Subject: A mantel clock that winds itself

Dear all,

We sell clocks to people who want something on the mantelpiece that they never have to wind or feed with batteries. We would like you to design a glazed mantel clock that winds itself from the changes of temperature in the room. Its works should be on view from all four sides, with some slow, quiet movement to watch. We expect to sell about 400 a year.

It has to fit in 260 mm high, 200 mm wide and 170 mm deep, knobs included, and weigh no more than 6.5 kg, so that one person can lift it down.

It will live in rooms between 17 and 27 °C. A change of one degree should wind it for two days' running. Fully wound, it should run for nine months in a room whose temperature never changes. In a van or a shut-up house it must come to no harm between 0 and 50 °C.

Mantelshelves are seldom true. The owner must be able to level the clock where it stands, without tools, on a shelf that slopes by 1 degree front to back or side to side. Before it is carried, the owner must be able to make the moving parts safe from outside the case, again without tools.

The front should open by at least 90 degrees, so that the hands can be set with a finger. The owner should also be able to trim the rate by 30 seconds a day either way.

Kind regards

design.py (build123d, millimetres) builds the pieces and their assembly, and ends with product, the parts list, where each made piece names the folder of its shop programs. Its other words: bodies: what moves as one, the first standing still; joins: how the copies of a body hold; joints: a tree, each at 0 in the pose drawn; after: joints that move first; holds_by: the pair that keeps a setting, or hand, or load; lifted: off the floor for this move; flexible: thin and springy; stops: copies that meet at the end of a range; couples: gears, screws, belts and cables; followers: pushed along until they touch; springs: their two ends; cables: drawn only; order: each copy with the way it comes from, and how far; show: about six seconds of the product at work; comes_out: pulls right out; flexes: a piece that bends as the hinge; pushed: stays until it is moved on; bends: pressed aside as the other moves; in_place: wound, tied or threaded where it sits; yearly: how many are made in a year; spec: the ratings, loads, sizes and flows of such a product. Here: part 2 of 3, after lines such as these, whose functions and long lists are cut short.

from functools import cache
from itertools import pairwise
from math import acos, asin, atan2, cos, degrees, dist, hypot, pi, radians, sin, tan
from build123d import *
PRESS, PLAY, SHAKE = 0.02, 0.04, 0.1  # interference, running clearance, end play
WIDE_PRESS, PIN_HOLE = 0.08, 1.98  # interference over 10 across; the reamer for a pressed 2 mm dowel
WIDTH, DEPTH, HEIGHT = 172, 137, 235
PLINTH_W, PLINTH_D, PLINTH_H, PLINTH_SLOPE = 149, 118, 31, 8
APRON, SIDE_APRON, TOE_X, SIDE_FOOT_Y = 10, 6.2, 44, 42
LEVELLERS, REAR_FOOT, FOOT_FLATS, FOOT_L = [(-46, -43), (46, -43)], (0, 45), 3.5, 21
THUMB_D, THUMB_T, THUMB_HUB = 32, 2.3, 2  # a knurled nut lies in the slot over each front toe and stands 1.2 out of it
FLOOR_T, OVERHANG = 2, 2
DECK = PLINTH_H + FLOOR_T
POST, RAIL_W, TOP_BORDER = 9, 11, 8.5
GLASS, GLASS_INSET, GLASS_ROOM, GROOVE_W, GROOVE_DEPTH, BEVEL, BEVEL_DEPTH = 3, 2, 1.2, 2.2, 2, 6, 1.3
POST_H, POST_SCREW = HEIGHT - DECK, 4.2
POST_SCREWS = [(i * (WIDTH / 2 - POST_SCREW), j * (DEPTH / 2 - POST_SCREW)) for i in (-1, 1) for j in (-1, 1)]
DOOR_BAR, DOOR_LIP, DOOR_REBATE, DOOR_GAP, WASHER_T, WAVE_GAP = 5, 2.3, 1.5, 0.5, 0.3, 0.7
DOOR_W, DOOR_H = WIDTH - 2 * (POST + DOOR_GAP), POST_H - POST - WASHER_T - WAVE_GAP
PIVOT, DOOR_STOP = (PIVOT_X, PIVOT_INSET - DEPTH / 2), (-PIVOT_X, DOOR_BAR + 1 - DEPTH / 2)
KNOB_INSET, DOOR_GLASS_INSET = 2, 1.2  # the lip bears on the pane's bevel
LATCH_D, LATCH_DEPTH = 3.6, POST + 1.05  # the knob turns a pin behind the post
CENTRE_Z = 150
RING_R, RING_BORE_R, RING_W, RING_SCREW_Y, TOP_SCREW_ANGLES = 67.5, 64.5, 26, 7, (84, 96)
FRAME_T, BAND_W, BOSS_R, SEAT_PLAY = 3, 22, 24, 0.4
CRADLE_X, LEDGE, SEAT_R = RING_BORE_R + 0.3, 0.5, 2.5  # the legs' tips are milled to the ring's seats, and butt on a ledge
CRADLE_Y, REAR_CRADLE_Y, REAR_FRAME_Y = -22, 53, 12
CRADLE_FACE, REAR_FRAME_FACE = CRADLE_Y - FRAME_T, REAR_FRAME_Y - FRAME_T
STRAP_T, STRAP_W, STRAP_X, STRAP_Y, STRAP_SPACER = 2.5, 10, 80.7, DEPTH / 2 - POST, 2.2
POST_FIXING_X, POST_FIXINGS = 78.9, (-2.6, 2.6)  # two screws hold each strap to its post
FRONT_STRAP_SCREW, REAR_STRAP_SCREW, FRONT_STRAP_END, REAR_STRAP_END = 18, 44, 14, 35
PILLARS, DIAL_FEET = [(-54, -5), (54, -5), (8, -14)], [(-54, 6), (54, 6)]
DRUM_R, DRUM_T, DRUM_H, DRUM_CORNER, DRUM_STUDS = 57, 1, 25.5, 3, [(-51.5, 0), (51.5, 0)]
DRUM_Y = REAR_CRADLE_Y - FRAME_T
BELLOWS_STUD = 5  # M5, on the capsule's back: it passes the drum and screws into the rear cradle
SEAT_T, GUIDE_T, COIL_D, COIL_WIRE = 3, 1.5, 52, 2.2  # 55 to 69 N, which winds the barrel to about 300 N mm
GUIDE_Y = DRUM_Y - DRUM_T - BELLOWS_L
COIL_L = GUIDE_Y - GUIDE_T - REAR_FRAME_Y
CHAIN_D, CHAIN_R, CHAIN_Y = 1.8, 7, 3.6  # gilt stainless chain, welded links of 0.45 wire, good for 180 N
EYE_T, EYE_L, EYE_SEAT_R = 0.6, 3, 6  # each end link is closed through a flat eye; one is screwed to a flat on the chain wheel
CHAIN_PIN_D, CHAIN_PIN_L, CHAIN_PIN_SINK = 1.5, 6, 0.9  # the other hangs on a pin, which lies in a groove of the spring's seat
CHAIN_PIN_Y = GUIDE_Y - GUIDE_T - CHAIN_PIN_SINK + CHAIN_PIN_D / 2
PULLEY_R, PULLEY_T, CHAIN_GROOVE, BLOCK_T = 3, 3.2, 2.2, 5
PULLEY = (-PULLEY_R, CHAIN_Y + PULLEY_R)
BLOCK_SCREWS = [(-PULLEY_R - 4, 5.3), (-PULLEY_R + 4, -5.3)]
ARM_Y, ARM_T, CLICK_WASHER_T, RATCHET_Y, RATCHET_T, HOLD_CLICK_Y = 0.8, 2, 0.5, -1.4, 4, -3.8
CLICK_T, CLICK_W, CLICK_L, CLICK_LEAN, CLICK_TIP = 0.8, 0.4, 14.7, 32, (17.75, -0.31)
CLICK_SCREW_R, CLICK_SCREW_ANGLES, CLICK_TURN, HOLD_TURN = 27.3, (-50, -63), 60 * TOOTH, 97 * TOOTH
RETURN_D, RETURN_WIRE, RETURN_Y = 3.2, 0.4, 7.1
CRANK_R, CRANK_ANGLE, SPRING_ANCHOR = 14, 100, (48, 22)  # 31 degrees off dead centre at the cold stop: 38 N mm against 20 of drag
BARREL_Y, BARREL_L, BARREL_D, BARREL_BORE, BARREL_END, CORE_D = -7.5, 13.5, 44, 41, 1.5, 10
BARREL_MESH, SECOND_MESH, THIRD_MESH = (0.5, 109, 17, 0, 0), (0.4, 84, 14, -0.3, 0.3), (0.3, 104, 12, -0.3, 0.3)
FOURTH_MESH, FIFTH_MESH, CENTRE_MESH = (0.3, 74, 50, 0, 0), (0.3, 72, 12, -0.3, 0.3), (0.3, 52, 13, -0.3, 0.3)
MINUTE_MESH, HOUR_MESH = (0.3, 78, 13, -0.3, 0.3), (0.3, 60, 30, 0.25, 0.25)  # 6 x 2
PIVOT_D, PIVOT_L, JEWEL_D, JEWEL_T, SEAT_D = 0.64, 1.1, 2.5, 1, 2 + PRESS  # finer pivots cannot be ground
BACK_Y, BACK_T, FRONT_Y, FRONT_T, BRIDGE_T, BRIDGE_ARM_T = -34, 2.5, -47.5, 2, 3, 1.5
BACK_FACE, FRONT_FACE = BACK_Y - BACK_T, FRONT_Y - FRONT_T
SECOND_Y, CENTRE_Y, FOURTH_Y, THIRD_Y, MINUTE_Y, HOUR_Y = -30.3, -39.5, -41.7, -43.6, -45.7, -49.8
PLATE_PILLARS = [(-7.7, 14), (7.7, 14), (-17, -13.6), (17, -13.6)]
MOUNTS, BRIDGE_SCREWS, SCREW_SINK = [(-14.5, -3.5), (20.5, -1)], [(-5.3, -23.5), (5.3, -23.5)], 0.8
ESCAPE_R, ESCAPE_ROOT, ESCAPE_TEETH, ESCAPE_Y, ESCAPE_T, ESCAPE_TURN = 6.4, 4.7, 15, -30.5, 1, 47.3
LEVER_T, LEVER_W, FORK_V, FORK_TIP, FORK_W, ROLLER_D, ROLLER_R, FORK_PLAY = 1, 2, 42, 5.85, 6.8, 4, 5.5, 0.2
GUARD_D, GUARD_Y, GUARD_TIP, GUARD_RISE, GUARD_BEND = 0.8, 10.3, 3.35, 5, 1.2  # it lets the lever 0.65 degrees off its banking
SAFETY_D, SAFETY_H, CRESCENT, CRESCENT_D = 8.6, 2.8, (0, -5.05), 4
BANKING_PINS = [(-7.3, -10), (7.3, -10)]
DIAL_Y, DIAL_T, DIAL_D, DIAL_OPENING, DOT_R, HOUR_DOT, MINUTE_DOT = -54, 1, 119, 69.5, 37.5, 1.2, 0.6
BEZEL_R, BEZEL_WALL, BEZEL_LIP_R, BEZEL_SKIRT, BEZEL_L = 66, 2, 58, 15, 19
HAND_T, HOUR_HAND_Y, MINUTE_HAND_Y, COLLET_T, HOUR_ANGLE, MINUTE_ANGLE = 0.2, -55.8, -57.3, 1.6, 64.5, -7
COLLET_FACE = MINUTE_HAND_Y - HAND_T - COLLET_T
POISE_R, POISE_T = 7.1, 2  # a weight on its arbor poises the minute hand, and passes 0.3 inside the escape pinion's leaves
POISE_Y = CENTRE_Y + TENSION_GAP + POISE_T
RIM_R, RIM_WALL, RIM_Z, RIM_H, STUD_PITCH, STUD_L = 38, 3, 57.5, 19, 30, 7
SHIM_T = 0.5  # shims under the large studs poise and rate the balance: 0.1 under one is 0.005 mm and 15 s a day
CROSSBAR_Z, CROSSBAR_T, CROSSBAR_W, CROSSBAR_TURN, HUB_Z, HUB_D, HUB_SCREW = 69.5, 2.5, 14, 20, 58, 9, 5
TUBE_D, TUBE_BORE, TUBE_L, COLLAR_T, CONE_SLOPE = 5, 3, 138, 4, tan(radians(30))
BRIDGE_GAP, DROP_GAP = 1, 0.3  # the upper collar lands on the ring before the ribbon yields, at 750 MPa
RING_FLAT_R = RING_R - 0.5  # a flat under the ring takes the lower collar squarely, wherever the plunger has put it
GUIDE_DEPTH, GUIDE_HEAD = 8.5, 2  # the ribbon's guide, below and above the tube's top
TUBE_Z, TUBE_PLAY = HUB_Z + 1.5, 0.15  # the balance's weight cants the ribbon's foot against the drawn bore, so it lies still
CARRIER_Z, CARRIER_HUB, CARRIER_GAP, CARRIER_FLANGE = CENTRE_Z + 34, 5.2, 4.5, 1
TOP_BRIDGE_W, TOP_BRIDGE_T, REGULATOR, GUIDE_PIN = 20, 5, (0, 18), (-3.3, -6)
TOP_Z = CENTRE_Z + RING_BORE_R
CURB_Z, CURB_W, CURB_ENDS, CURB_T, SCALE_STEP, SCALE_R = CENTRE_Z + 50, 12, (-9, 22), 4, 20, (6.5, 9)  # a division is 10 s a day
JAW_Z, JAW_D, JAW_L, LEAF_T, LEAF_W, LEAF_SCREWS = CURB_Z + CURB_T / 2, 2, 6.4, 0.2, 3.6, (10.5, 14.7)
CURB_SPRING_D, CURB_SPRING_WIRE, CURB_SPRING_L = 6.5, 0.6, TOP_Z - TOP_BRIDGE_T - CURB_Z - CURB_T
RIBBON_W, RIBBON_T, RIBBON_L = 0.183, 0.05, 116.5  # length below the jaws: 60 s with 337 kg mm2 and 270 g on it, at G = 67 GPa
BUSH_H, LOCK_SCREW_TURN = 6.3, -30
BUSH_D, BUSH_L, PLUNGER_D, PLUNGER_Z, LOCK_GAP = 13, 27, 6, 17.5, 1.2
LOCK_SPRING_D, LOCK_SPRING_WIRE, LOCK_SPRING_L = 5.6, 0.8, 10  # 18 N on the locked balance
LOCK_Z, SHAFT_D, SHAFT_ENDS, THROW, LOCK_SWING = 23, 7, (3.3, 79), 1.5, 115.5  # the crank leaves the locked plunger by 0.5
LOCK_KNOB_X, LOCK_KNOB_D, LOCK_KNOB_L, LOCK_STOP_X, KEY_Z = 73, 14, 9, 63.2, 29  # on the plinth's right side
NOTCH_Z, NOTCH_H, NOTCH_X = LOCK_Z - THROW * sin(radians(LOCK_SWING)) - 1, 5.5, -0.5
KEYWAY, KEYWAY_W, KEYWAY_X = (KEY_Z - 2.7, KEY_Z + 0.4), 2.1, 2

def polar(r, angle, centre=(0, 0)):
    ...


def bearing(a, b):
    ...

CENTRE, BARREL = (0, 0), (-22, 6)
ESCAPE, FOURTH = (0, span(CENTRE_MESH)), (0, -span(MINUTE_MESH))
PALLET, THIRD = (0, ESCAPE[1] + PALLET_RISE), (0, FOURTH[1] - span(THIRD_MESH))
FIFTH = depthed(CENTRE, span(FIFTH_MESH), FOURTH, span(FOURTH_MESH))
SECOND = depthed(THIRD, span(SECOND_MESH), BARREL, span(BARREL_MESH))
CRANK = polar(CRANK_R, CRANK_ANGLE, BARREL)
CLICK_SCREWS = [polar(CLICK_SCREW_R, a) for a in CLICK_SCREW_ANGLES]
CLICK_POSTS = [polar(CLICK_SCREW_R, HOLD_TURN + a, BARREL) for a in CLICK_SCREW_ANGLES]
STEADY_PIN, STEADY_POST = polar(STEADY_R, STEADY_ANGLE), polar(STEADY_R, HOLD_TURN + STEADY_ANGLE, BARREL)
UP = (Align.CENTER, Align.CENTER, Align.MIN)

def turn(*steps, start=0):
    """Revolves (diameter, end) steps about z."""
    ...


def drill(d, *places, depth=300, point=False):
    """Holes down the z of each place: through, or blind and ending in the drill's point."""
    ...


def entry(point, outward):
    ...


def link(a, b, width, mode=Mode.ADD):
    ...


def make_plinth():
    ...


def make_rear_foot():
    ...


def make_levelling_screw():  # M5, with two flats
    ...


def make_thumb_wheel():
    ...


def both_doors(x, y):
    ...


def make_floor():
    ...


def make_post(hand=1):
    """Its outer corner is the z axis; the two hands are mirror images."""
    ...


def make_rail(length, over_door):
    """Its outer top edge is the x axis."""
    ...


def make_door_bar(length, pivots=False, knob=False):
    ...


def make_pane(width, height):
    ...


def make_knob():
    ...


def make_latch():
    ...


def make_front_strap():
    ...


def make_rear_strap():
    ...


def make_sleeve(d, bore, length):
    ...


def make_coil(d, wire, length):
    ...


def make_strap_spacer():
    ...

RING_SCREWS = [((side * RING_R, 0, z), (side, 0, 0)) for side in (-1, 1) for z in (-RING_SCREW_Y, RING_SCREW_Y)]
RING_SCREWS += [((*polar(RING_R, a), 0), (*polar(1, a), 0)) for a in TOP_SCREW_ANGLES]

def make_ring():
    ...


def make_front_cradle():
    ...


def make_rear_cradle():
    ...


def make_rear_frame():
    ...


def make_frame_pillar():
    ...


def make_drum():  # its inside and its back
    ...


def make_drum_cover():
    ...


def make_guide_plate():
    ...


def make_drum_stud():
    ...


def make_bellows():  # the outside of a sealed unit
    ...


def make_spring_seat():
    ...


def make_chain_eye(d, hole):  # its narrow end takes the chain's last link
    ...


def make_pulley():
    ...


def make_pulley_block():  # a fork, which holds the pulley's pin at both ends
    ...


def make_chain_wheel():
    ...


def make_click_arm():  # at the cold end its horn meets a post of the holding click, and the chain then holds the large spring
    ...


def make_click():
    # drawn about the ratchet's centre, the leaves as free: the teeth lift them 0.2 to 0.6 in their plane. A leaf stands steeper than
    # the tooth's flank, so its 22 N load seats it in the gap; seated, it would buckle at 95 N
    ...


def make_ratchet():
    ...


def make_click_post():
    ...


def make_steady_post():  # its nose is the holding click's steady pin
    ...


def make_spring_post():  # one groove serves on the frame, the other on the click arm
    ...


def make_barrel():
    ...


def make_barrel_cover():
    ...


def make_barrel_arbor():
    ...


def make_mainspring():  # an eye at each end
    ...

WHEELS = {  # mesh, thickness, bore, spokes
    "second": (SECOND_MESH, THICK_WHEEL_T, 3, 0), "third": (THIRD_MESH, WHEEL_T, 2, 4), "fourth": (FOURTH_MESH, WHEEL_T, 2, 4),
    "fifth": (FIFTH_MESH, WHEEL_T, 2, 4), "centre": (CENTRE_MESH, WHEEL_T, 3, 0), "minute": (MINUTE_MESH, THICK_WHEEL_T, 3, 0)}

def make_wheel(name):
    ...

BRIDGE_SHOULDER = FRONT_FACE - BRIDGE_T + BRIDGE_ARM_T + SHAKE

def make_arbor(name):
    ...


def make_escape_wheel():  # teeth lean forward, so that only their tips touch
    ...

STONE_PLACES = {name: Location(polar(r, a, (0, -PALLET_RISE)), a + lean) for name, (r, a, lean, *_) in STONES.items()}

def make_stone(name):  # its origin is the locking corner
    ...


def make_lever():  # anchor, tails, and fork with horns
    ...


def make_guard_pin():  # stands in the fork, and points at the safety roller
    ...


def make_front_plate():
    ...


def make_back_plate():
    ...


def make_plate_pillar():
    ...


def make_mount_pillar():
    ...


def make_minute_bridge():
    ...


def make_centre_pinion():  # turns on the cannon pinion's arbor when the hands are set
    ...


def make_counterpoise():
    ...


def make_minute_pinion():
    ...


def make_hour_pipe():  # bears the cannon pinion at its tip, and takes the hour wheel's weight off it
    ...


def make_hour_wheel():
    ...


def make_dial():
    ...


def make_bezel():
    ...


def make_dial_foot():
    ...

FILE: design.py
def make_hand(hub, bore, belly, eye, eye_r, tip):
    """Points along +y: a swelling stem, an open ring and a spear."""
    with BuildPart() as hand:
        with BuildSketch():
            Circle(hub / 2)
            with BuildLine():
                edge = Spline((0.6, hub / 2 - 1), (1.25, belly), (0.85, (belly + eye) / 2 - 2), (0.45, eye - eye_r + 0.5))
                Polyline(edge @ 1, (0.5, eye + eye_r - 0.3), (1.1, eye + eye_r + 1.5), (0.15, tip), (0, tip), (0, hub / 2 - 1), edge @ 0)
            make_face()
            mirror(about=Plane.YZ)
            with Locations((0, eye)):
                Circle(eye_r)
                Circle(eye_r - 1.1, mode=Mode.SUBTRACT)
        extrude(amount=HAND_T, dir=(0, 0, 1))
        drill(bore, CENTRE)
    return hand.part


def make_hour_hand():
    return make_hand(10, 5.7, 12, 29, 4, 41)


def make_minute_hand():
    return make_hand(8, 2.1, 9, 42.5, 3.4, 56)


def make_hour_collet():
    return make_sleeve(10, 5.5, COLLET_T)


def make_minute_collet():
    return make_sleeve(8, 2.1, COLLET_T)


def make_hand_cap():  # an M2 nut, which clamps the minute hand opposite its counterpoise
    return make_sleeve(3.4, 2, COLLET_T)

# Balance

LARGE_STUDS, SMALL_STUDS = ([CROSSBAR_TURN + side + STUD_PITCH * k for side in (0, 180) for k in row] for row in ((1, 3, 5), (2, 4)))
STUD_ANGLES = LARGE_STUDS + SMALL_STUDS
STUDS = [entry((*polar(RIM_R, a), RIM_H / 2), (*polar(1, a), 0)) for a in STUD_ANGLES]


def make_rim():
    with BuildPart() as rim:
        Cylinder(RIM_R, RIM_H, align=UP)
        drill(2 * (RIM_R - RIM_WALL), CENTRE)
        drill(2 * (RIM_R - RIM_WALL) + 1, (0, 0, RIM_H), depth=RIM_Z + RIM_H - CROSSBAR_Z)  # ledge for the crossbar
        drill(3, *STUDS, depth=RIM_WALL + 1)
    return rim.part


def make_stud(d, length, cone):
    with BuildPart() as stud:
        turn((3, -1), (2.2, 0), (d, length), start=-6)
        with Locations((0, 0, length)):
            Cone(d / 2, 0, cone, align=UP)
    return stud.part


def make_large_stud():
    return make_stud(16, STUD_L - SHIM_T, 3.3)


def make_small_stud():
    return make_stud(11, STUD_L, 2)


CROSSBAR_R = RIM_R - RIM_WALL + 0.5 - PRESS / 2


def make_crossbar():  # its ends are milled true to its bore
    with BuildPart() as bar:
        with BuildSketch():
            Circle(CROSSBAR_R)
            Rectangle(2 * RIM_R, CROSSBAR_W, mode=Mode.INTERSECT)
        extrude(amount=CROSSBAR_T)
        drill(HUB_D, CENTRE)
    return bar.part


def make_hub():
    shoulder = CROSSBAR_Z + CROSSBAR_T - HUB_Z
    with BuildPart() as hub:
        turn((HUB_D - 0.2, shoulder - CROSSBAR_T - 0.5), (HUB_D + 2 * PRESS, shoulder), (13, shoulder + 1.5))
        drill(TUBE_D + PRESS, CENTRE)
        drill(2, entry((HUB_D / 2, 0, HUB_SCREW), (1, 0, 0)), depth=HUB_D / 2)
    return hub.part


def make_tube():
    with BuildPart() as tube:
        add(make_sleeve(TUBE_D, TUBE_BORE, TUBE_L))
        drill(2.2, entry((TUBE_D / 2, 0, HUB_Z + HUB_SCREW - TUBE_Z), (1, 0, 0)), depth=TUBE_D / 2)
    return tube.part


def make_collar(d, bore, height):
    with BuildPart() as collar:
        add(make_sleeve(d, bore, height))
        drill(2, entry((d / 2, 0, height / 2), (1, 0, 0)), depth=d / 2)
    return collar.part


@cache
def make_stop_collar():
    return make_collar(14, TUBE_D + 0.1, COLLAR_T)


def make_lock_collar():
    return make_collar(9, 6.1, 5.5)


def make_carrier():  # turned on the tube to put the clock in beat; its top is the safety roller
    flange = CARRIER_HUB + CARRIER_GAP + CARRIER_FLANGE
    with BuildPart() as carrier:
        turn((15, CARRIER_HUB), (6.4, CARRIER_HUB + CARRIER_GAP), (15, flange), (SAFETY_D, flange + SAFETY_H))
        drill(TUBE_D + PLAY, CENTRE)
        drill(CRESCENT_D, (*CRESCENT, flange + SAFETY_H), depth=SAFETY_H)
        drill(PIN_HOLE, (0, -ROLLER_R))
        drill(2, entry((0, 7.5, CARRIER_HUB / 2), (0, 1, 0)), depth=7.5)
    return carrier.part


def make_roller():
    return make_sleeve(ROLLER_D, 2.1, CARRIER_GAP - 2 * SHAKE)


RIBBON_FOOT, RIBBON_HEAD, RIBBON_GRIP, FOOT_FLAT = JAW_Z - JAW_D / 2 - RIBBON_L, TOP_Z - TOP_BRIDGE_T, 3, 0.5


def make_ribbon():
    with BuildPart() as ribbon:
        Box(RIBBON_T, RIBBON_W, RIBBON_HEAD - RIBBON_FOOT + 2 * RIBBON_GRIP, align=UP)
    return ribbon.part


def make_ribbon_head():  # its flange rests on the ring
    flange = CENTRE_Z + RING_R - RIBBON_HEAD
    with BuildPart() as head:
        turn((4 - PLAY, flange), (7, flange + 2.5))
        Box(RIBBON_T, RIBBON_W, RIBBON_GRIP, align=UP, mode=Mode.SUBTRACT)
    return head.part


def make_ribbon_foot():  # the hub's set screw lies in its notch: it keys and carries the balance, and lets it be lifted
    shoulder = HUB_Z + HUB_SCREW - 1 - RIBBON_FOOT
    with BuildPart() as foot:
        turn((TUBE_BORE - TUBE_PLAY, 0), start=shoulder - 1.5)
        with Locations((FOOT_FLAT, 0, shoulder)):
            Box(2, TUBE_BORE, 2.5 + BRIDGE_GAP, align=(Align.MIN, Align.CENTER, Align.MIN), mode=Mode.SUBTRACT)
        Box(RIBBON_T, RIBBON_W, 2 * RIBBON_GRIP, mode=Mode.SUBTRACT)
    return foot.part


def make_ribbon_guide():
    # the jewel at its foot keeps the roller within 0.06 of the ribbon. Locked, its head stands in the curb's hole with 0.2 of play,
    # and the 10 mm of ribbon between jewel and jaws spring back from 1.4 edgewise
    with BuildPart() as guide:
        turn((TUBE_BORE - SHAKE, 0), (3.8, GUIDE_HEAD), start=-GUIDE_DEPTH)
        chamfer(guide.edges().sort_by(Axis.Z)[-1], 0.2)
        drill(2, (0, 0, GUIDE_HEAD), depth=GUIDE_HEAD + GUIDE_DEPTH - JEWEL_T)
        drill(0.3, CENTRE)
    return guide.part


CLIP = -TOP_BRIDGE_T - SHAKE
SCALE = [90 + SCALE_STEP * k for k in range(-5, 6)]


def make_top_bridge():
    with BuildPart() as bridge:
        with BuildSketch():
            with Locations(REGULATOR):
                Circle(TOP_BRIDGE_W / 2)
                Rectangle(TOP_BRIDGE_W, REGULATOR[1] + RING_W / 2, align=(Align.CENTER, Align.MAX))
        extrude(amount=TOP_BRIDGE_T)
        drill(4, CENTRE)
        drill(PIN_HOLE, GUIDE_PIN, *BANKING_PINS)
        drill(3, *[entry((RING_BORE_R / tan(radians(a)), 0, TOP_BRIDGE_T), (cos(radians(a)), 0, sin(radians(a)))) for a in TOP_SCREW_ANGLES])
        drill(3.1, REGULATOR)
        drill(2.5, entry((0, -RING_W / 2, TOP_BRIDGE_T / 2), (0, -1, 0)), depth=RING_W / 2)
        with BuildSketch(Plane.XY.offset(TOP_BRIDGE_T)):
            for angle in SCALE:
                link(*[polar(r, angle, REGULATOR) for r in SCALE_R], 0.2)
        extrude(amount=-0.3, mode=Mode.SUBTRACT)
    return bridge.part


def make_regulator_screw():
    with BuildPart() as screw:
        turn((3, CLIP - 0.55), (1.9, CLIP), (3, 0), (7, 1), (3 + PRESS, 2.5), start=CURB_Z - 1 - TOP_Z)
    return screw.part


def make_regulator_lever():
    with BuildPart() as lever:
        with BuildSketch():
            Circle(3.2)
            link(CENTRE, (0, 13), 3)
        extrude(amount=1.5)
        drill(3, CENTRE)
    return lever.part


def make_curb():
    # a sprung jaw holds the ribbon flat on a set screw's tip, without play: 1 N, where 0.22 N stops it twisting
    with BuildPart() as curb:
        with Locations((0, sum(CURB_ENDS) / 2)):
            Box(CURB_W, CURB_ENDS[1] - CURB_ENDS[0], CURB_T, align=UP)
        drill(4.2, CENTRE)
        drill(3, REGULATOR)
        drill(2 + PLAY, GUIDE_PIN)
        drill(2, entry((-CURB_W / 2, 0, CURB_T / 2), (-1, 0, 0)), depth=CURB_W / 2)
        drill(JAW_D + PLAY, entry((CURB_W / 2, 0, CURB_T / 2), (1, 0, 0)), depth=CURB_W / 2)
        drill(2, *[entry((CURB_W / 2, y, CURB_T / 2), (1, 0, 0)) for y in LEAF_SCREWS], depth=5.5, point=True)
    return curb.part


def make_curb_jaw():
    return make_round((JAW_D, JAW_L))

def make_curb_leaf():  # drawn flat: the jaw bends it 0.4 aside
    with BuildPart() as leaf:
        with BuildSketch():
            link(CENTRE, (LEAF_SCREWS[1], 0), LEAF_W)
        extrude(amount=LEAF_T)
        drill(2.1, *[(y, 0) for y in LEAF_SCREWS])
    return leaf.part


def make_lock_bush():
    side = (BUSH_D - 0.5) / 2
    with BuildPart() as bush:
        turn((2 * side, -FLOOR_T), (BUSH_D + WIDE_PRESS, 0), (16, 2), (9.5, BUSH_H), start=-BUSH_L)
        drill(PLUNGER_D, (0, 0, BUSH_H), depth=DECK + BUSH_H - PLUNGER_Z + LOCK_SPRING_L)
        drill(SHAFT_D + 0.1, entry((side, 0, LOCK_Z - DECK), (1, 0, 0)), depth=side - 2, point=True)  # under the floor
        drill(PIN_HOLE, entry((side, 0, KEY_Z - DECK), (1, 0, 0)), depth=side)
    return bush.part


def make_lock_plunger():
    # keyed against turning. Its spring lifts the balance and clamps the lower collar to the ring; the crank in its notch draws it down.
    # Running, the clock is level when the hub hangs over the cone's point
    r = (PLUNGER_D - PLAY) / 2
    top = HUB_Z - LOCK_GAP - (r - (TUBE_D + PRESS) / 2) * CONE_SLOPE
    with BuildPart() as plunger:
        turn((2 * r, top), start=PLUNGER_Z)
        with Locations((0, 0, top)):
            Cone(r, 1, (r - 1) * CONE_SLOPE, align=UP)
        with Locations((NOTCH_X, 0, NOTCH_Z)):
            Box(PLUNGER_D, PLUNGER_D, NOTCH_H, align=(Align.MIN, Align.CENTER, Align.MIN), mode=Mode.SUBTRACT)
        with BuildSketch(Plane.YZ.offset(KEYWAY_X)):
            link(*[(0, z) for z in KEYWAY], KEYWAY_W)
        extrude(amount=r, mode=Mode.SUBTRACT)
    return plunger.part


def make_lock_shaft():  # its stop pin meets the floor with the crank 25 degrees past either dead centre
    with BuildPart() as shaft:
        turn((SHAFT_D, SHAFT_ENDS[1]), start=SHAFT_ENDS[0])
        drill(PIN_HOLE, entry((0, THROW, SHAFT_ENDS[0]), (0, 0, -1)), depth=5.5, point=True)
        drill(PIN_HOLE, entry((0, 0, LOCK_STOP_X), (1, 0, 0)))
    return shaft.part


def make_lock_knob():  # knurled
    with BuildPart() as knob:
        turn((LOCK_KNOB_D, LOCK_KNOB_L))
        chamfer(knob.edges().sort_by(Axis.Z)[-1], 0.8)
        drill(SHAFT_D + PLAY, entry((0, 0, 0), (0, 0, -1)), depth=SHAFT_ENDS[1] - LOCK_KNOB_X + 0.7)
    return knob.part


# Bought parts

@cache
def make_screw(d, length, head, height):  # DIN 84 slotted cheese head
    with BuildPart() as screw:
        turn((d, 0), (head, height), start=-length)
        fillet(screw.edges().sort_by(Axis.Z)[-1], d / 10)
        with Locations((0, 0, height)):
            Box(head, d / 4, height, mode=Mode.SUBTRACT)
    return screw.part


@cache
def make_sunk_screw(length):  # ISO 2009 M3
    with BuildPart() as screw:
        turn((3, 0), start=-length)
        Cone(1.5, 2.75, 1.25, align=(Align.CENTER, Align.CENTER, Align.MAX))
        Box(6, 0.8, 1.4, mode=Mode.SUBTRACT)
    return screw.part


@cache
def make_button_screw(length):  # ISO 7380 M4
    with BuildPart() as screw:
        with BuildSketch(Plane.XZ):
            with BuildLine():
                Polyline((1.55, 2.2), (0, 2.2), (0, -length), (2, -length), (2, 0), (3.8, 0), (3.8, 0.3))
                RadiusArc((1.55, 2.2), (3.8, 0.3), 4.5)
            make_face()
        revolve(axis=Axis.Z)
        with BuildSketch(Plane.XY.offset(2.2)):
            RegularPolygon(1.25, 6, major_radius=False)
        extrude(amount=-1.3, mode=Mode.SUBTRACT)
    return screw.part


@cache
def make_hex_screw(length):  # ISO 4017 M3
    with BuildPart() as screw:
        with BuildSketch():
            RegularPolygon(2.75, 6, major_radius=False)
        extrude(amount=2)
        turn((3, 0), start=-length)
    return screw.part


@cache
def make_dome_nut():  # DIN 1587 M3
    with BuildPart() as nut:
        with BuildSketch():
            RegularPolygon(2.75, 6, major_radius=False)
        extrude(amount=2.4)
        turn((5.2, 6))
        fillet(nut.edges().sort_by(Axis.Z)[-1], 2.4)
        drill(3, entry((0, 0, 0), (0, 0, -1)), depth=3.6)
    return nut.part


def make_clip():  # DIN 6799 1.9
    with BuildPart() as clip:
        add(make_sleeve(4.5, 1.9, 0.5))
        Box(3, 1.6, 2, align=(Align.MIN, Align.CENTER, Align.CENTER), mode=Mode.SUBTRACT)
    return clip.part


@cache
def make_round(*steps, start=0):
    with BuildPart() as part:
        turn(*steps, start=start)
    return part.part


def at(place, y, angle=0):
    """A piece of the mechanism, its z toward the viewer."""
    return Pos(place[0], y, CENTRE_Z + place[1]) * Rot(90, 0, 0) * Rot(0, 0, angle)


def behind(place, y):
    """The same, its z away from the viewer."""
    return at(place, y) * Rot(0, 180, 0)


def wheel_at(place, y, pinion):
    return at(place, y, bearing(place, pinion))


def pinion_at(place, wheel, mesh):
    return at(place, 0, bearing(place, wheel) + 180 / mesh[2])


def point(place, y):
    return [place[0], y, CENTRE_Z + place[1]]


FRONT_AND_BACK = [Rot(0, 0, 0), Rot(0, 0, 180)]  # the back door repeats the front one
DOORS = [side * Pos(0, DOOR_BAR - DEPTH / 2, DECK + WASHER_T + DOOR_H / 2) * Rot(90, 0, 0) for side in FRONT_AND_BACK]
KNOBS = [door * Pos(KNOB_INSET - DOOR_W / 2, 0, DOOR_BAR) for door in DOORS]
RETURN_L = dist(CRANK, SPRING_ANCHOR) - 2.5
RETURN_ENDS = [point(polar(1.25, bearing(a, b), a), RETURN_Y) for a, b in ((CRANK, SPRING_ANCHOR), (SPRING_ANCHOR, CRANK))]
LOCK_COLLAR = Pos(0, 0, DECK + BUSH_H + 0.3) * Rot(0, 0, LOCK_SCREW_TURN)
COLLARS = [Pos(0, 0, CENTRE_Z - RING_FLAT_R - BRIDGE_GAP - COLLAR_T),
           Pos(0, 0, CENTRE_Z - (RING_BORE_R**2 - 7**2) ** 0.5 + DROP_GAP)]
BARREL_AT = wheel_at(BARREL, BARREL_Y, SECOND)
DRIVE_CLICK = at(BARREL, ARM_Y - ARM_T - CLICK_WASHER_T, CLICK_TURN)
WHEEL_EYE = Plane(point(polar(EYE_SEAT_R, 180, BARREL), CHAIN_Y), x_dir=(0, 0, -1), z_dir=(-1, 0, 0)).location
PIN_EYE = Plane(point((-EYE_T / 2, 0), CHAIN_PIN_Y), x_dir=(0, -1, 0), z_dir=(1, 0, 0)).location
OUT_X = Rot(0, 90, 0)
LOCK_SHAFT = Pos(0, 0, LOCK_Z) * Rot(-LOCK_SWING, 0, 0) * OUT_X
LEAF = Plane.YZ.offset(CURB_W / 2).location * Pos(0, JAW_Z)

if __name__ == "__main__":
    def strap_places(x, y):
        return [Plane((side * x, y, CENTRE_Z), x_dir=(0, -y, 0), z_dir=(0, 0, side * y)).location for side in (-1, 1)]

    def sideways(x, y):
        return [entry((side * x, y, CENTRE_Z), (side, 0, 0)) for side in (-1, 1)]

    m2, m3, sunk = make_screw(2, 4, 3.8, 1.3), make_screw(3, 8, 5.5, 2), make_sunk_screw(6)
    jewel, wave, set_screw = make_sleeve(JEWEL_D + 0.02, 0.7, JEWEL_T), make_sleeve(5, 2.2, 0.5), make_round((2, 0), start=-5)
    pin4, seat, click, spring_post = make_round((2, 4)), make_spring_seat(), make_click(), make_spring_post()
    large_stud, small_stud, washer = make_large_stud(), make_small_stud(), make_sleeve(5, 2.2, WASHER_T)
    door_glass, side_glass = 2 * (DOOR_BAR - DOOR_REBATE) + GLASS_ROOM, POST_H - POST + GROOVE_DEPTH - GLASS_ROOM
    assembly = Compound(children=[
        Pos(0, 0, 0) * make_plinth(),  # Plinth-1
        *[Pos(x, y, 0) * make_levelling_screw() for x, y in LEVELLERS],  # Levelling screw
        *[Pos(x, y, APRON - THUMB_T) * make_thumb_wheel() for x, y in LEVELLERS],  # Thumb wheel
        Pos(*REAR_FOOT, 0) * make_rear_foot(),  # Rear foot-1
        Pos(0, 0, PLINTH_H) * make_floor(),  # Floor-1
        *[side * Pos(-WIDTH / 2, -DEPTH / 2, DECK) * make_post(1) for side in FRONT_AND_BACK],  # Latch post
        *[side * Pos(WIDTH / 2, -DEPTH / 2, DECK) * make_post(-1) for side in FRONT_AND_BACK],  # Hinge post
        *[side * Pos(0, -DEPTH / 2, HEIGHT) * make_rail(WIDTH, True) for side in FRONT_AND_BACK],  # Long rail
        *[side * Pos(WIDTH / 2, 0, HEIGHT) * Rot(0, 0, 90) * make_rail(DEPTH, False) for side in FRONT_AND_BACK],  # Side rail
        *[entry((x, y, PLINTH_H), (0, 0, -1)) * sunk for x, y in POST_SCREWS],  # Sunk screw
        Pos(0, 0, HEIGHT - GLASS) * make_pane(WIDTH - 2 * TOP_BORDER - GLASS_ROOM, DEPTH - 2 * TOP_BORDER - GLASS_ROOM),  # Top pane-1
        *[side * Pos(WIDTH / 2 - GLASS_INSET - GLASS, 0, DECK + side_glass / 2) * OUT_X
          * make_pane(side_glass, 2 * (STRAP_Y + GROOVE_DEPTH) - GLASS_ROOM) for side in FRONT_AND_BACK],  # Side pane
        *[door * side * Pos(0, -DOOR_H / 2) * make_door_bar(DOOR_W, pivots=True) for door in DOORS for side in FRONT_AND_BACK],  # Door rail
        *[door * Pos(DOOR_W / 2, 0) * Rot(0, 0, 90) * make_door_bar(DOOR_H) for door in DOORS],  # Hinge stile
        *[door * Pos(-DOOR_W / 2, 0) * Rot(0, 0, -90) * make_door_bar(DOOR_H, knob=True) for door in DOORS],  # Knob stile
        *[door * Pos(0, 0, DOOR_BAR - DOOR_GLASS_INSET - GLASS) * make_pane(DOOR_W - door_glass, DOOR_H - door_glass) for door in DOORS],  # Door pane
        *[place * make_knob() for place in KNOBS],  # Knob
        *[place * make_latch() for place in KNOBS],  # Latch
        *[place * Pos(-6, 0, -LATCH_DEPTH) * OUT_X * make_round((2, 8)) for place in KNOBS],  # Latch pin
        *[Pos(x, y, PLINTH_H) * pin4 for x, y in both_doors(*PIVOT) + both_doors(*DOOR_STOP)],  # Floor pin
        *[Pos(x, y, HEIGHT - POST - 2.6) * make_round((2, 6)) for x, y in both_doors(*PIVOT)],  # Top pivot
        *[Pos(x, y, DECK) * washer for x, y in both_doors(*PIVOT)],  # Door washer
        *[Pos(x, y, HEIGHT - POST - 0.6) * wave for x, y in both_doors(*PIVOT)],  # Wave washer
        *[place * Pos(0, 0, -0.05) * make_sleeve(5, 2.2, WAVE_GAP + 0.1) for place in KNOBS],  # Knob washer
        *[place * make_front_strap() for place in strap_places(CRADLE_X + STRAP_SPACER, -STRAP_Y)],  # Front strap
        *[place * make_rear_strap() for place in strap_places(CRADLE_X, STRAP_Y)],  # Rear strap
        *[entry((i * POST_FIXING_X, j * (STRAP_Y - STRAP_T), CENTRE_Z + z), (0, -j, 0)) * make_screw(2, 6, 3.8, 1.3)
          for j in (-1, 1) for i in (-1, 1) for z in POST_FIXINGS],  # Post screw
        *[place * make_strap_spacer() for place in sideways(CRADLE_X, -FRONT_STRAP_SCREW)],  # Strap spacer
        *[place * make_hex_screw(8) for place in sideways(CRADLE_X + STRAP_SPACER + STRAP_T, -FRONT_STRAP_SCREW)],  # Front strap screw
        *[place * make_sleeve(9, 4.3, 0.8) for place in sideways(CRADLE_X + STRAP_T, REAR_STRAP_SCREW)],  # Strap washer
        *[place * make_button_screw(6) for place in sideways(CRADLE_X + STRAP_T + 0.8, REAR_STRAP_SCREW)],  # Rear strap screw
        at(CENTRE, 0) * make_ring(),  # Ring-1
        *[at(CENTRE, 0) * entry(*screw) * sunk for screw in RING_SCREWS],  # Sunk screw
        at(CENTRE, CRADLE_Y) * make_front_cradle(),  # Front cradle-1
        behind(CENTRE, DRUM_Y) * make_rear_cradle(),  # Rear cradle-1
        at(CENTRE, REAR_FRAME_Y) * make_rear_frame(),  # Rear frame-1
        *[at(p, REAR_FRAME_FACE) * make_frame_pillar() for p in PILLARS],  # Frame pillar
        *[behind(p, REAR_FRAME_Y) * m3 for p in PILLARS[:2]],  # Frame screw
        *[behind(p, CRADLE_Y) * m3 for p in DIAL_FEET],  # Frame screw
        *[at(p, DRUM_Y - DRUM_H - GUIDE_T) * m3 for p in DRUM_STUDS],  # Frame screw
        *[behind(p, REAR_FRAME_Y + SEAT_T) * make_screw(3, 10, 5.5, 2) for p in (PILLARS[2], *BLOCK_SCREWS)],  # Seat screw
        at(CENTRE, DRUM_Y) * make_drum(),  # Drum-1
        at(CENTRE, DRUM_Y - DRUM_H) * make_drum_cover(),  # Drum cover-1
        *[at(p, DRUM_Y - DRUM_T) * make_drum_stud() for p in DRUM_STUDS],  # Drum stud
        *[behind(p, REAR_CRADLE_Y) * make_dome_nut() for p in DRUM_STUDS],  # Dome nut
        at(CENTRE, DRUM_Y - DRUM_T) * make_bellows(),  # Bellows-1
        at(CENTRE, GUIDE_Y) * make_guide_plate(),  # Guide plate-1
        behind(CENTRE, REAR_FRAME_Y) * seat,  # Spring seat-1
        at(CENTRE, GUIDE_Y - GUIDE_T) * seat,  # Spring seat-2
        at((-CHAIN_PIN_L / 2, 0), CHAIN_PIN_Y) * OUT_X * make_round((CHAIN_PIN_D, CHAIN_PIN_L)),  # Chain pin-1
        PIN_EYE * make_chain_eye(2.7, 1.55),  # Pin eye-1
        behind(CENTRE, REAR_FRAME_Y) * make_coil(COIL_D, COIL_WIRE, COIL_L),  # Large spring-1
        at((PULLEY[0], 0), REAR_FRAME_FACE) * make_pulley_block(),  # Pulley block-1
        Pos(*PULLEY, CENTRE_Z - PULLEY_T / 2) * make_pulley(),  # Pulley-1
        Pos(*PULLEY, CENTRE_Z - 8) * make_round((2, 16)),  # Pulley pin-1
        at(BARREL, REAR_FRAME_FACE - 2 * SHAKE) * make_chain_wheel(),  # Chain wheel-1
        WHEEL_EYE * make_chain_eye(3.8, 2.1),  # Wheel eye-1
        WHEEL_EYE * Pos(0, 0, EYE_T) * m2,  # Small screw-1
        at(BARREL, ARM_Y, CLICK_TURN) * make_click_arm(),  # Click arm-1
        *[DRIVE_CLICK * Pos(x, v, -CLICK_WASHER_T) * make_sleeve(6, 2.7, CLICK_WASHER_T) for x, v in CLICK_SCREWS],  # Click washer
        DRIVE_CLICK * click,  # Click-1
        at(BARREL, HOLD_CLICK_Y, HOLD_TURN) * click,  # Click-2
        *[DRIVE_CLICK * Pos(x, v, CLICK_T) * m2 for x, v in CLICK_SCREWS],  # Small screw
        *[at(p, HOLD_CLICK_Y - CLICK_T) * m2 for p in CLICK_POSTS],  # Small screw
        *[at(p, REAR_FRAME_FACE) * make_click_post() for p in CLICK_POSTS],  # Click post
        at(BARREL, ARM_Y, CLICK_TURN) * Pos(*STEADY_PIN) * pin4,  # Steady pin-1
        at(STEADY_POST, REAR_FRAME_FACE) * make_steady_post(),  # Steady post-1
        behind(CRANK, ARM_Y) * spring_post,  # Spring post-1
        at(SPRING_ANCHOR, REAR_FRAME_FACE) * spring_post,  # Spring post-2
        entry(RETURN_ENDS[0], Vector(RETURN_ENDS[1]) - Vector(RETURN_ENDS[0])) * make_coil(RETURN_D, RETURN_WIRE, RETURN_L),  # Return spring-1
        at(BARREL, RATCHET_Y) * make_ratchet(),  # Ratchet-1
        wheel_at(BARREL, 0, SECOND) * make_barrel_arbor(),  # Barrel arbor-1
        BARREL_AT * make_barrel(),  # Barrel-1
        BARREL_AT * make_barrel_cover(),  # Barrel cover-1
        BARREL_AT * Pos(0, 0, BARREL_L / 2) * make_mainspring(),  # Mainspring-1
        BARREL_AT * entry((0, -BARREL_D / 2, BARREL_L / 2), (0, 1, 0)) * make_round((2, 3)),  # Barrel hook-1
        BARREL_AT * entry((0, -CORE_D / 2 - 1, BARREL_L / 2), (0, 1, 0)) * make_round((2, 6)),  # Arbor hook-1
        pinion_at(SECOND, BARREL, BARREL_MESH) * make_arbor("second"),  # Second pinion-1
        wheel_at(SECOND, SECOND_Y, THIRD) * make_wheel("second"),  # Second wheel-1
        pinion_at(THIRD, SECOND, SECOND_MESH) * make_arbor("third"),  # Third pinion-1

        wheel_at(THIRD, THIRD_Y, FOURTH) * make_wheel("third"),  # Third wheel-1
        pinion_at(FOURTH, THIRD, THIRD_MESH) * make_arbor("fourth"),  # Fourth pinion-1
        wheel_at(FOURTH, FOURTH_Y, FIFTH) * make_wheel("fourth"),  # Fourth wheel-1
        pinion_at(FIFTH, FOURTH, FOURTH_MESH) * make_arbor("fifth"),  # Fifth pinion-1
        wheel_at(FIFTH, THIRD_Y, CENTRE) * make_wheel("fifth"),  # Fifth wheel-1
        pinion_at(CENTRE, FIFTH, FIFTH_MESH) * make_centre_pinion(),  # Centre pinion-1
        wheel_at(CENTRE, CENTRE_Y, ESCAPE) * make_wheel("centre"),  # Centre wheel-1
        pinion_at(ESCAPE, CENTRE, CENTRE_MESH) * make_arbor("escape"),  # Escape pinion-1
        at(ESCAPE, ESCAPE_Y, ESCAPE_TURN) * make_escape_wheel(),  # Escape wheel-1
        at(PALLET, 0) * make_arbor("pallet"),  # Pallet arbor-1
        at(PALLET, ESCAPE_Y) * make_lever(),  # Lever-1
        at(PALLET, ESCAPE_Y) * STONE_PLACES["entry"] * make_stone("entry"),  # Pallet-1
        at(PALLET, ESCAPE_Y) * STONE_PLACES["exit"] * make_stone("exit"),  # Exit pallet-1
        Pos(0, -GUARD_Y, CENTRE_Z + FORK_V - LEVER_T / 2) * make_guard_pin(),  # Guard pin-1
        *[at(p, CRADLE_FACE + JEWEL_T) * jewel for p in (PALLET, ESCAPE, THIRD)],  # Jewel
        *[at(p, BACK_FACE + JEWEL_T) * jewel for p in (CENTRE, FOURTH, FIFTH)],  # Jewel
        *[at(p, FRONT_Y) * jewel for p in (PALLET, ESCAPE, FIFTH, THIRD)],  # Jewel
        at(FOURTH, BRIDGE_SHOULDER - SHAKE) * jewel,  # Jewel-11
        *[at(p, CRADLE_FACE) * make_mount_pillar() for p in MOUNTS],  # Mount pillar
        *[at(p, BACK_FACE) * make_screw(4, 6, 7, 2.6) for p in MOUNTS],  # Mount screw
        at(CENTRE, BACK_Y) * make_back_plate(),  # Back plate-1
        *[at(p, BACK_FACE) * make_plate_pillar() for p in PLATE_PILLARS],  # Plate pillar
        at(CENTRE, FRONT_Y) * make_front_plate(),  # Front plate-1
        at(CENTRE, 0) * make_hour_pipe(),  # Hour pipe-1
        *[at(p, FRONT_FACE + SCREW_SINK, 50) * m2 for p in PLATE_PILLARS],  # Small screw
        at(CENTRE, FRONT_FACE) * make_minute_bridge(),  # Minute bridge-1
        *[at(p, FRONT_FACE - BRIDGE_T + 1, 50) * m2 for p in BRIDGE_SCREWS],  # Small screw
        pinion_at(CENTRE, FOURTH, MINUTE_MESH) * make_arbor("cannon"),  # Cannon pinion-1
        at(CENTRE, POISE_Y, MINUTE_ANGLE) * make_counterpoise(),  # Counterpoise-1
        wheel_at(FOURTH, MINUTE_Y, CENTRE) * make_wheel("minute"),  # Minute wheel-1
        pinion_at(FOURTH, CENTRE, HOUR_MESH) * make_minute_pinion(),  # Minute pinion-1
        wheel_at(CENTRE, 0, FOURTH) * make_hour_wheel(),  # Hour wheel-1
        at(CENTRE, HOUR_HAND_Y + COLLET_T) * make_hour_collet(),  # Hour collet-1
        at(CENTRE, HOUR_HAND_Y, HOUR_ANGLE) * make_hour_hand(),  # Hour hand-1
        at(CENTRE, MINUTE_HAND_Y, MINUTE_ANGLE) * make_minute_hand(),  # Minute hand-1
        at(CENTRE, MINUTE_HAND_Y - HAND_T) * make_minute_collet(),  # Minute collet-1
        at(CENTRE, POISE_Y - POISE_T - 0.05) * wave,  # Tension washer-1
        at(CENTRE, COLLET_FACE) * make_hand_cap(),  # Hand cap-1
        at(CENTRE, DIAL_Y) * make_dial(),  # Dial-1
        at(CENTRE, DIAL_Y + BEZEL_SKIRT) * make_bezel(),  # Bezel-1
        *[at(p, CRADLE_FACE) * make_dial_foot() for p in DIAL_FEET],  # Dial foot
        Pos(0, 0, RIM_Z) * make_rim(),  # Balance rim-1
        *[Pos(0, 0, RIM_Z) * place * make_sleeve(6, 3.05, SHIM_T) for place in STUDS[:6]],  # Timing shim
        *[Pos(0, 0, RIM_Z) * place * Pos(0, 0, SHIM_T) * large_stud for place in STUDS[:6]],  # Large stud
        *[Pos(0, 0, RIM_Z) * place * small_stud for place in STUDS[6:]],  # Small stud
        Pos(0, 0, CROSSBAR_Z) * Rot(0, 0, CROSSBAR_TURN) * make_crossbar(),  # Crossbar-1
        Pos(0, 0, HUB_Z) * make_hub(),  # Balance hub-1
        Pos(0, 0, TUBE_Z) * make_tube(),  # Balance tube-1
        *[place * make_stop_collar() for place in COLLARS],  # Stop collar
        *[place * Pos(TUBE_D / 2 + 5, 0, COLLAR_T / 2) * OUT_X * set_screw for place in COLLARS],  # Set screw
        Pos(0, 0, CARRIER_Z) * make_carrier(),  # Roller carrier-1
        entry((0, TUBE_D / 2 + 5, CARRIER_Z + CARRIER_HUB / 2), (0, 1, 0)) * set_screw,  # Set screw-3
        Pos(FOOT_FLAT + PLAY + 5, 0, HUB_Z + HUB_SCREW) * OUT_X * set_screw,  # Set screw-4
        Pos(0, -ROLLER_R, CARRIER_Z + CARRIER_HUB + CARRIER_GAP + CARRIER_FLANGE - 10) * make_round((2, 10)),  # Roller pin-1
        Pos(0, -ROLLER_R, CARRIER_Z + CARRIER_HUB + SHAKE) * make_roller(),  # Roller-1
        Pos(0, 0, RIBBON_FOOT - RIBBON_GRIP) * make_ribbon(),  # Ribbon-1
        Pos(0, 0, RIBBON_HEAD) * make_ribbon_head(),  # Ribbon head-1
        Pos(0, 0, RIBBON_FOOT) * make_ribbon_foot(),  # Ribbon foot-1
        Pos(0, 0, TUBE_Z + TUBE_L) * make_ribbon_guide(),  # Ribbon guide-1
        Pos(0, 0, TOP_Z - TOP_BRIDGE_T) * make_top_bridge(),  # Top bridge-1
        entry((0, PLAY / 2 - 12, TOP_Z - TOP_BRIDGE_T / 2), (0, -1, 0)) * make_round((2.5, 0), start=-10),  # Ribbon screw-1
        *[Pos(x, y, TOP_Z - 24) * make_round((2, 24)) for x, y in BANKING_PINS],  # Banking pin
        Pos(*GUIDE_PIN, TOP_Z - 16) * make_round((2, 16)),  # Guide pin-1
        Pos(*REGULATOR, TOP_Z) * make_regulator_screw(),  # Regulator screw-1
        Pos(*REGULATOR, TOP_Z + 1) * make_regulator_lever(),  # Regulator lever-1
        Pos(*REGULATOR, CURB_Z + CURB_T) * make_coil(CURB_SPRING_D, CURB_SPRING_WIRE, CURB_SPRING_L),  # Regulator spring-1
        Pos(*REGULATOR, TOP_Z + CLIP - 0.52) * make_clip(),  # Regulator clip-1
        Pos(0, 0, CURB_Z) * make_curb(),  # Curb-1
        entry((-RIBBON_T / 2 - 5, 0, JAW_Z), (-1, 0, 0)) * set_screw,  # Set screw-5
        Pos(RIBBON_T / 2, 0, JAW_Z) * OUT_X * make_curb_jaw(),  # Curb jaw-1
        LEAF * make_curb_leaf(),  # Curb leaf-1
        Pos(0, 0, DECK) * make_lock_bush(),  # Lock bush-1
        Pos(0, 0, PLUNGER_Z - LOCK_SPRING_L) * make_coil(LOCK_SPRING_D, LOCK_SPRING_WIRE, LOCK_SPRING_L),  # Lock spring-1
        Pos(0, 0, 0) * make_lock_plunger(),  # Lock plunger-1
        Pos(KEYWAY_X + 0.2, 0, KEY_Z) * OUT_X * pin4,  # Key pin-1
        LOCK_SHAFT * make_lock_shaft(),  # Lock shaft-1
        LOCK_SHAFT * Pos(0, THROW) * make_round((2, 8)),  # Crank pin-1
        LOCK_SHAFT * Pos(-SHAFT_D / 2, 0, LOCK_STOP_X) * OUT_X * make_round((2, 20)),  # Stop pin-1
        LOCK_SHAFT * Pos(0, 0, LOCK_KNOB_X) * make_lock_knob(),  # Lock knob-1
        LOCK_COLLAR * make_lock_collar(),  # Lock collar-1
        LOCK_COLLAR * Pos((PLUNGER_D - PLAY) / 2 + 4, 0, 2.75) * OUT_X * m2,  # Small screw-12
        *[LEAF * Pos(y, 0, LEAF_T) * m2 for y in LEAF_SCREWS],  # Small screw
    ])


def made(material, finish, *names, **words):
    return {name: {"folder": name.lower().replace(" ", "_"), "material": material, "finish": finish, **words} for name in names}


def thread(male, d, pitch, start, end):
    return {"male": male, "d": d, "pitch": pitch, "from": list(start), "to": list(end)}


def bought_screw(name, d, pitch, start, end, finish="blackened steel"):
    return {"bought": name, "material": "steel", "finish": finish,
            "threads": [thread(True, d, pitch, (0, 0, start), (0, 0, end))]}


def copies(name, *numbers):
    return [f"{name}-{n}" for n in numbers or [1]]


def ones(*names):
    return [f"{name}-1" for name in names]


def joined(how, first, *others):
    return [[first, other, how] for other in others]


def hinge(name, place, on="frame", **words):
    return {"name": name, "type": "hinge", "on": on, "moves": name, "at": point(place, BACK_Y), "axis": [0, -1, 0], **words}


def put(way, travel, *names):
    return {"put": list(names), "from": way, "travel": travel}


def upright(angle):
    return [cos(radians(angle)), 0, sin(radians(angle))]


def group(name, first, *steps):
    return {"group": name, "steps": [{"put": [first]}, *steps]}


FRONT, REAR, TOP, BELOW, LEFT, RIGHT = [0, -1, 0], [0, 1, 0], [0, 0, 1], [0, 0, -1], [-1, 0, 0], [1, 0, 0]
SUSPENSION = "torsion suspension, ribbon 0.183 x 0.05 of constant-modulus alloy, with two ferrules and a guide jewel, matched to the balance"
HOOK_WAY = list(Plane(BARREL_AT).y_dir * -1)
DOOR_BARS = [["Door rail-1", "Hinge stile-1", "Knob stile-1", "Door rail-2"], ["Door rail-3", "Hinge stile-2", "Knob stile-2", "Door rail-4"]]
SWING, WIDEST_SWING, DOOR_SWING, REGULATOR_SWING = 190, 300, 140, 105
SIDES, DOOR_NAMES = ("left", "right"), ("front", "back")
FOOT_LEAD, FOOT_OUT = 0.8 / 360, FOOT_L - APRON - 1
TRAIN = [("centre", "escape", CENTRE_MESH), ("fifth", "centre", FIFTH_MESH), ("fourth", "fifth", FOURTH_MESH),
         ("third", "fourth", THIRD_MESH), ("second", "third", SECOND_MESH)]

product = {
    "name": "Temperature-wound torsion mantel clock",
    "yearly": 400,
    "pieces": {
        **made("brass CC754S", "brass", "Plinth"),
        **made("brass C260", "brass", "Floor", "Front strap", "Rear strap"),
        **made("brass C360", "brass", "Latch post", "Hinge post", "Long rail", "Side rail", "Door rail", "Hinge stile", "Knob stile",
               "Knob", "Strap spacer", "Latch", "Lock shaft", "Lock knob"),
        **made("brass C360", "brass", "Rear foot", threads=[thread(True, 4, 0.7, (0, 0, APRON + 1.5), (0, 0, APRON + 7))]),
        **made("brass C360", "brass", "Levelling screw", threads=[thread(True, 5, 0.8, (0, 0, 4.5), (0, 0, FOOT_L))]),
        **made("free-cutting steel 11SMnPb30", "blackened steel", "Thumb wheel", threads=[thread(False, 5, 0.8, (0, 0, -THUMB_HUB), (0, 0, THUMB_T))]),
        **made("brass C260", "gold", "Front cradle", "Rear cradle", "Rear frame", "Drum", "Drum cover", "Guide plate", "Click arm",
               "Back plate", "Front plate", "Dial", "Crossbar", "Balance tube", "Regulator lever", "Minute bridge", "Top bridge", "Spring seat",
               "Pulley block", "Counterpoise", *[f"{n.title()} wheel" for n in WHEELS]),
        **made("brass C360", "gold", "Ring", "Frame pillar", "Drum stud", "Pulley", "Chain wheel", "Ratchet",
               "Click post", "Spring post", "Barrel", "Barrel cover", "Escape wheel", "Plate pillar", "Mount pillar",
               "Minute pinion", "Hour wheel", "Bezel", "Dial foot", "Balance hub", "Stop collar", "Roller carrier",
               "Lock collar", "Lock bush", "Lock plunger"),
        **made("brass C360", "gold", "Hand cap", threads=[thread(False, 2, 0.4, (0, 0, 0), (0, 0, COLLET_T))]),
        **made("brass C360", "gold", "Balance rim", threads=[
            thread(False, 3, 0.5, *[(*polar(r, a), RIM_H / 2) for r in (RIM_R, RIM_R - RIM_WALL)]) for a in STUD_ANGLES]),
        **made("brass C360", "gold", "Large stud", "Small stud", threads=[thread(True, 3, 0.5, (0, 0, -6), (0, 0, -1))]),
        **made("brass C360", "gold", "Curb", threads=[thread(False, 3, 0.5, (*REGULATOR, 0), (*REGULATOR, CURB_T))]),
        **made("stainless steel 303", "steel", "Regulator screw", threads=[thread(True, 3, 0.5, (0, 0, CURB_Z - 1 - TOP_Z), (0, 0, -8))]),
        **made("stainless steel 303", "steel", "Centre pinion", "Roller", "Curb jaw"),
        **made("tool steel O1", "steel", "Barrel arbor", "Pallet arbor", *[f"{n} pinion" for n in ("Second", "Third", "Fourth", "Fifth", "Escape")]),
        **made("tool steel O1", "steel", "Cannon pinion", threads=[thread(True, 2, 0.4, (0, 0, -COLLET_FACE), (0, 0, COLLET_T - COLLET_FACE))]),
        **made("aluminium 5052-H32", "aluminium", "Lever", "Guard pin"),
        **made("spring steel", "blackened steel", "Hour hand", "Minute hand"),
        **made("aluminium 6061-T6", "black paint", "Hour collet", "Minute collet"),
        **made("phosphor bronze", "bronze", "Hour pipe"),
        **made("spring steel", "steel", "Click", "Curb leaf", flexible=True),
        **made("spring steel", "steel", "Large spring", "Return spring", "Regulator spring", "Lock spring"),
        **made("brass C360", "gold", "Steady post"),
        **{name: {"bought": f"bevelled glass {GLASS} mm, {name.lower()}", "material": "glass", "finish": "clear"}
           for name in ("Top pane", "Side pane", "Door pane")},
        # its charge has all evaporated at 30 C, so that 60 C adds only 120 N on the drum's cover
        "Bellows": {"bought": "sealed bellows capsule 96 mm with M5 stud, limited charge of 0.65 g ethyl chloride, 15 mm stroke from 15 to 30 C against 55 to 69 N",
                    "material": "stainless steel", "finish": "steel", "grams": 90,
                    "threads": [thread(True, BELLOWS_STUD, 0.8, (0, 0, -DRUM_T), (0, 0, -DRUM_T - FRAME_T))]},
        "Mainspring": {"bought": "clock mainspring 10 x 0.35 x 1700, hole ends", "material": "spring steel", "finish": "steel", "flexible": True},
        "Ribbon": {"bought": SUSPENSION, "material": "nickel spring steel", "finish": "steel", "flexible": True},
        **{name: {"bought": SUSPENSION, "material": "brass", "finish": "brass"} for name in ("Ribbon head", "Ribbon foot", "Ribbon guide")},
        **{name: {"bought": f"chain end eye {size}, supplied welded into the 1.8 link chain, 60 +0.3/-0 between the eyes' centres, 180 N",
                  "material": "stainless steel", "finish": "gold"} for name, size in (("Wheel eye", "3.8 x 2.1 x 0.6"), ("Pin eye", "2.7 x 1.55 x 0.6"))},
        "Jewel": {"bought": "ruby hole jewel 2.52 x 0.7 x 1", "material": "ruby", "finish": "#a01c48 plastic"},
        "Pallet": {"bought": "ruby entry pallet stone 1.2 x 1 x 3.5", "material": "ruby", "finish": "#a01c48 plastic"},
        "Exit pallet": {"bought": "ruby exit pallet stone 1 x 1 x 3.75", "material": "ruby", "finish": "#a01c48 plastic"},
        "Timing shim": {"bought": "DIN988 3x6x0.5 shim washer, picked from 0.1 to 1", "material": "brass", "finish": "brass"},
        "Small screw": bought_screw("DIN84 M2x4 slotted cheese head screw, blued", 2, 0.4, 0, -4),
        "Frame screw": bought_screw("DIN84 M3x8 slotted cheese head screw, blued", 3, 0.5, 0, -8),
        "Seat screw": bought_screw("DIN84 M3x10 slotted cheese head screw, blued", 3, 0.5, 0, -10),
        "Mount screw": bought_screw("DIN84 M4x6 slotted cheese head screw, blued", 4, 0.7, 0, -6),
        "Sunk screw": bought_screw("ISO2009 M3x6 slotted countersunk screw, blued", 3, 0.5, -1.25, -6),
        "Post screw": bought_screw("DIN84 M2x6 slotted cheese head screw, brass-plated", 2, 0.4, 0, -6, "brass"),
        **{name: {"bought": size, "finish": "brass"} for name, size in (
            ("Front strap screw", "ISO4017 M3x8"), ("Rear strap screw", "ISO7380 M4x6"), ("Strap washer", "ISO7089 M4"),
            ("Door washer", "ISO7089 M2"), ("Click washer", "ISO7089 M2.5"), ("Dome nut", "DIN1587 M3"))},

        **{name: {"bought": size} for name, size in (
            ("Banking pin", "ISO2338 2x24"), ("Floor pin", "ISO2338 2x4"),
            ("Top pivot", "ISO2338 2x6"), ("Chain pin", "ISO2338 1.5x6"), ("Barrel hook", "ISO2338 2x3"),
            ("Roller pin", "ISO2338 2x10"), ("Guide pin", "ISO2338 2x16"), ("Set screw", "ISO4026 M2x5"),
            ("Pulley pin", "ISO2338 2x16"), ("Latch pin", "ISO2338 2x8"), ("Key pin", "ISO2338 2x4"),
            ("Crank pin", "ISO2338 2x8"), ("Stop pin", "ISO2338 2x20"), ("Steady pin", "ISO2338 2x4"),
            ("Ribbon screw", "ISO4026 M2.5x10"), ("Regulator clip", "DIN6799 1.9"))},
        "Arbor hook": {"bought": "ISO8750 2x6 coiled spring pin", "material": "spring steel", "finish": "steel"},
        "Tension washer": {"bought": "wave washer for clock hands 5 x 2.2 x 0.06, blued, 2 N at 0.6", "material": "spring steel",
                           "finish": "blackened steel", "flexible": True},
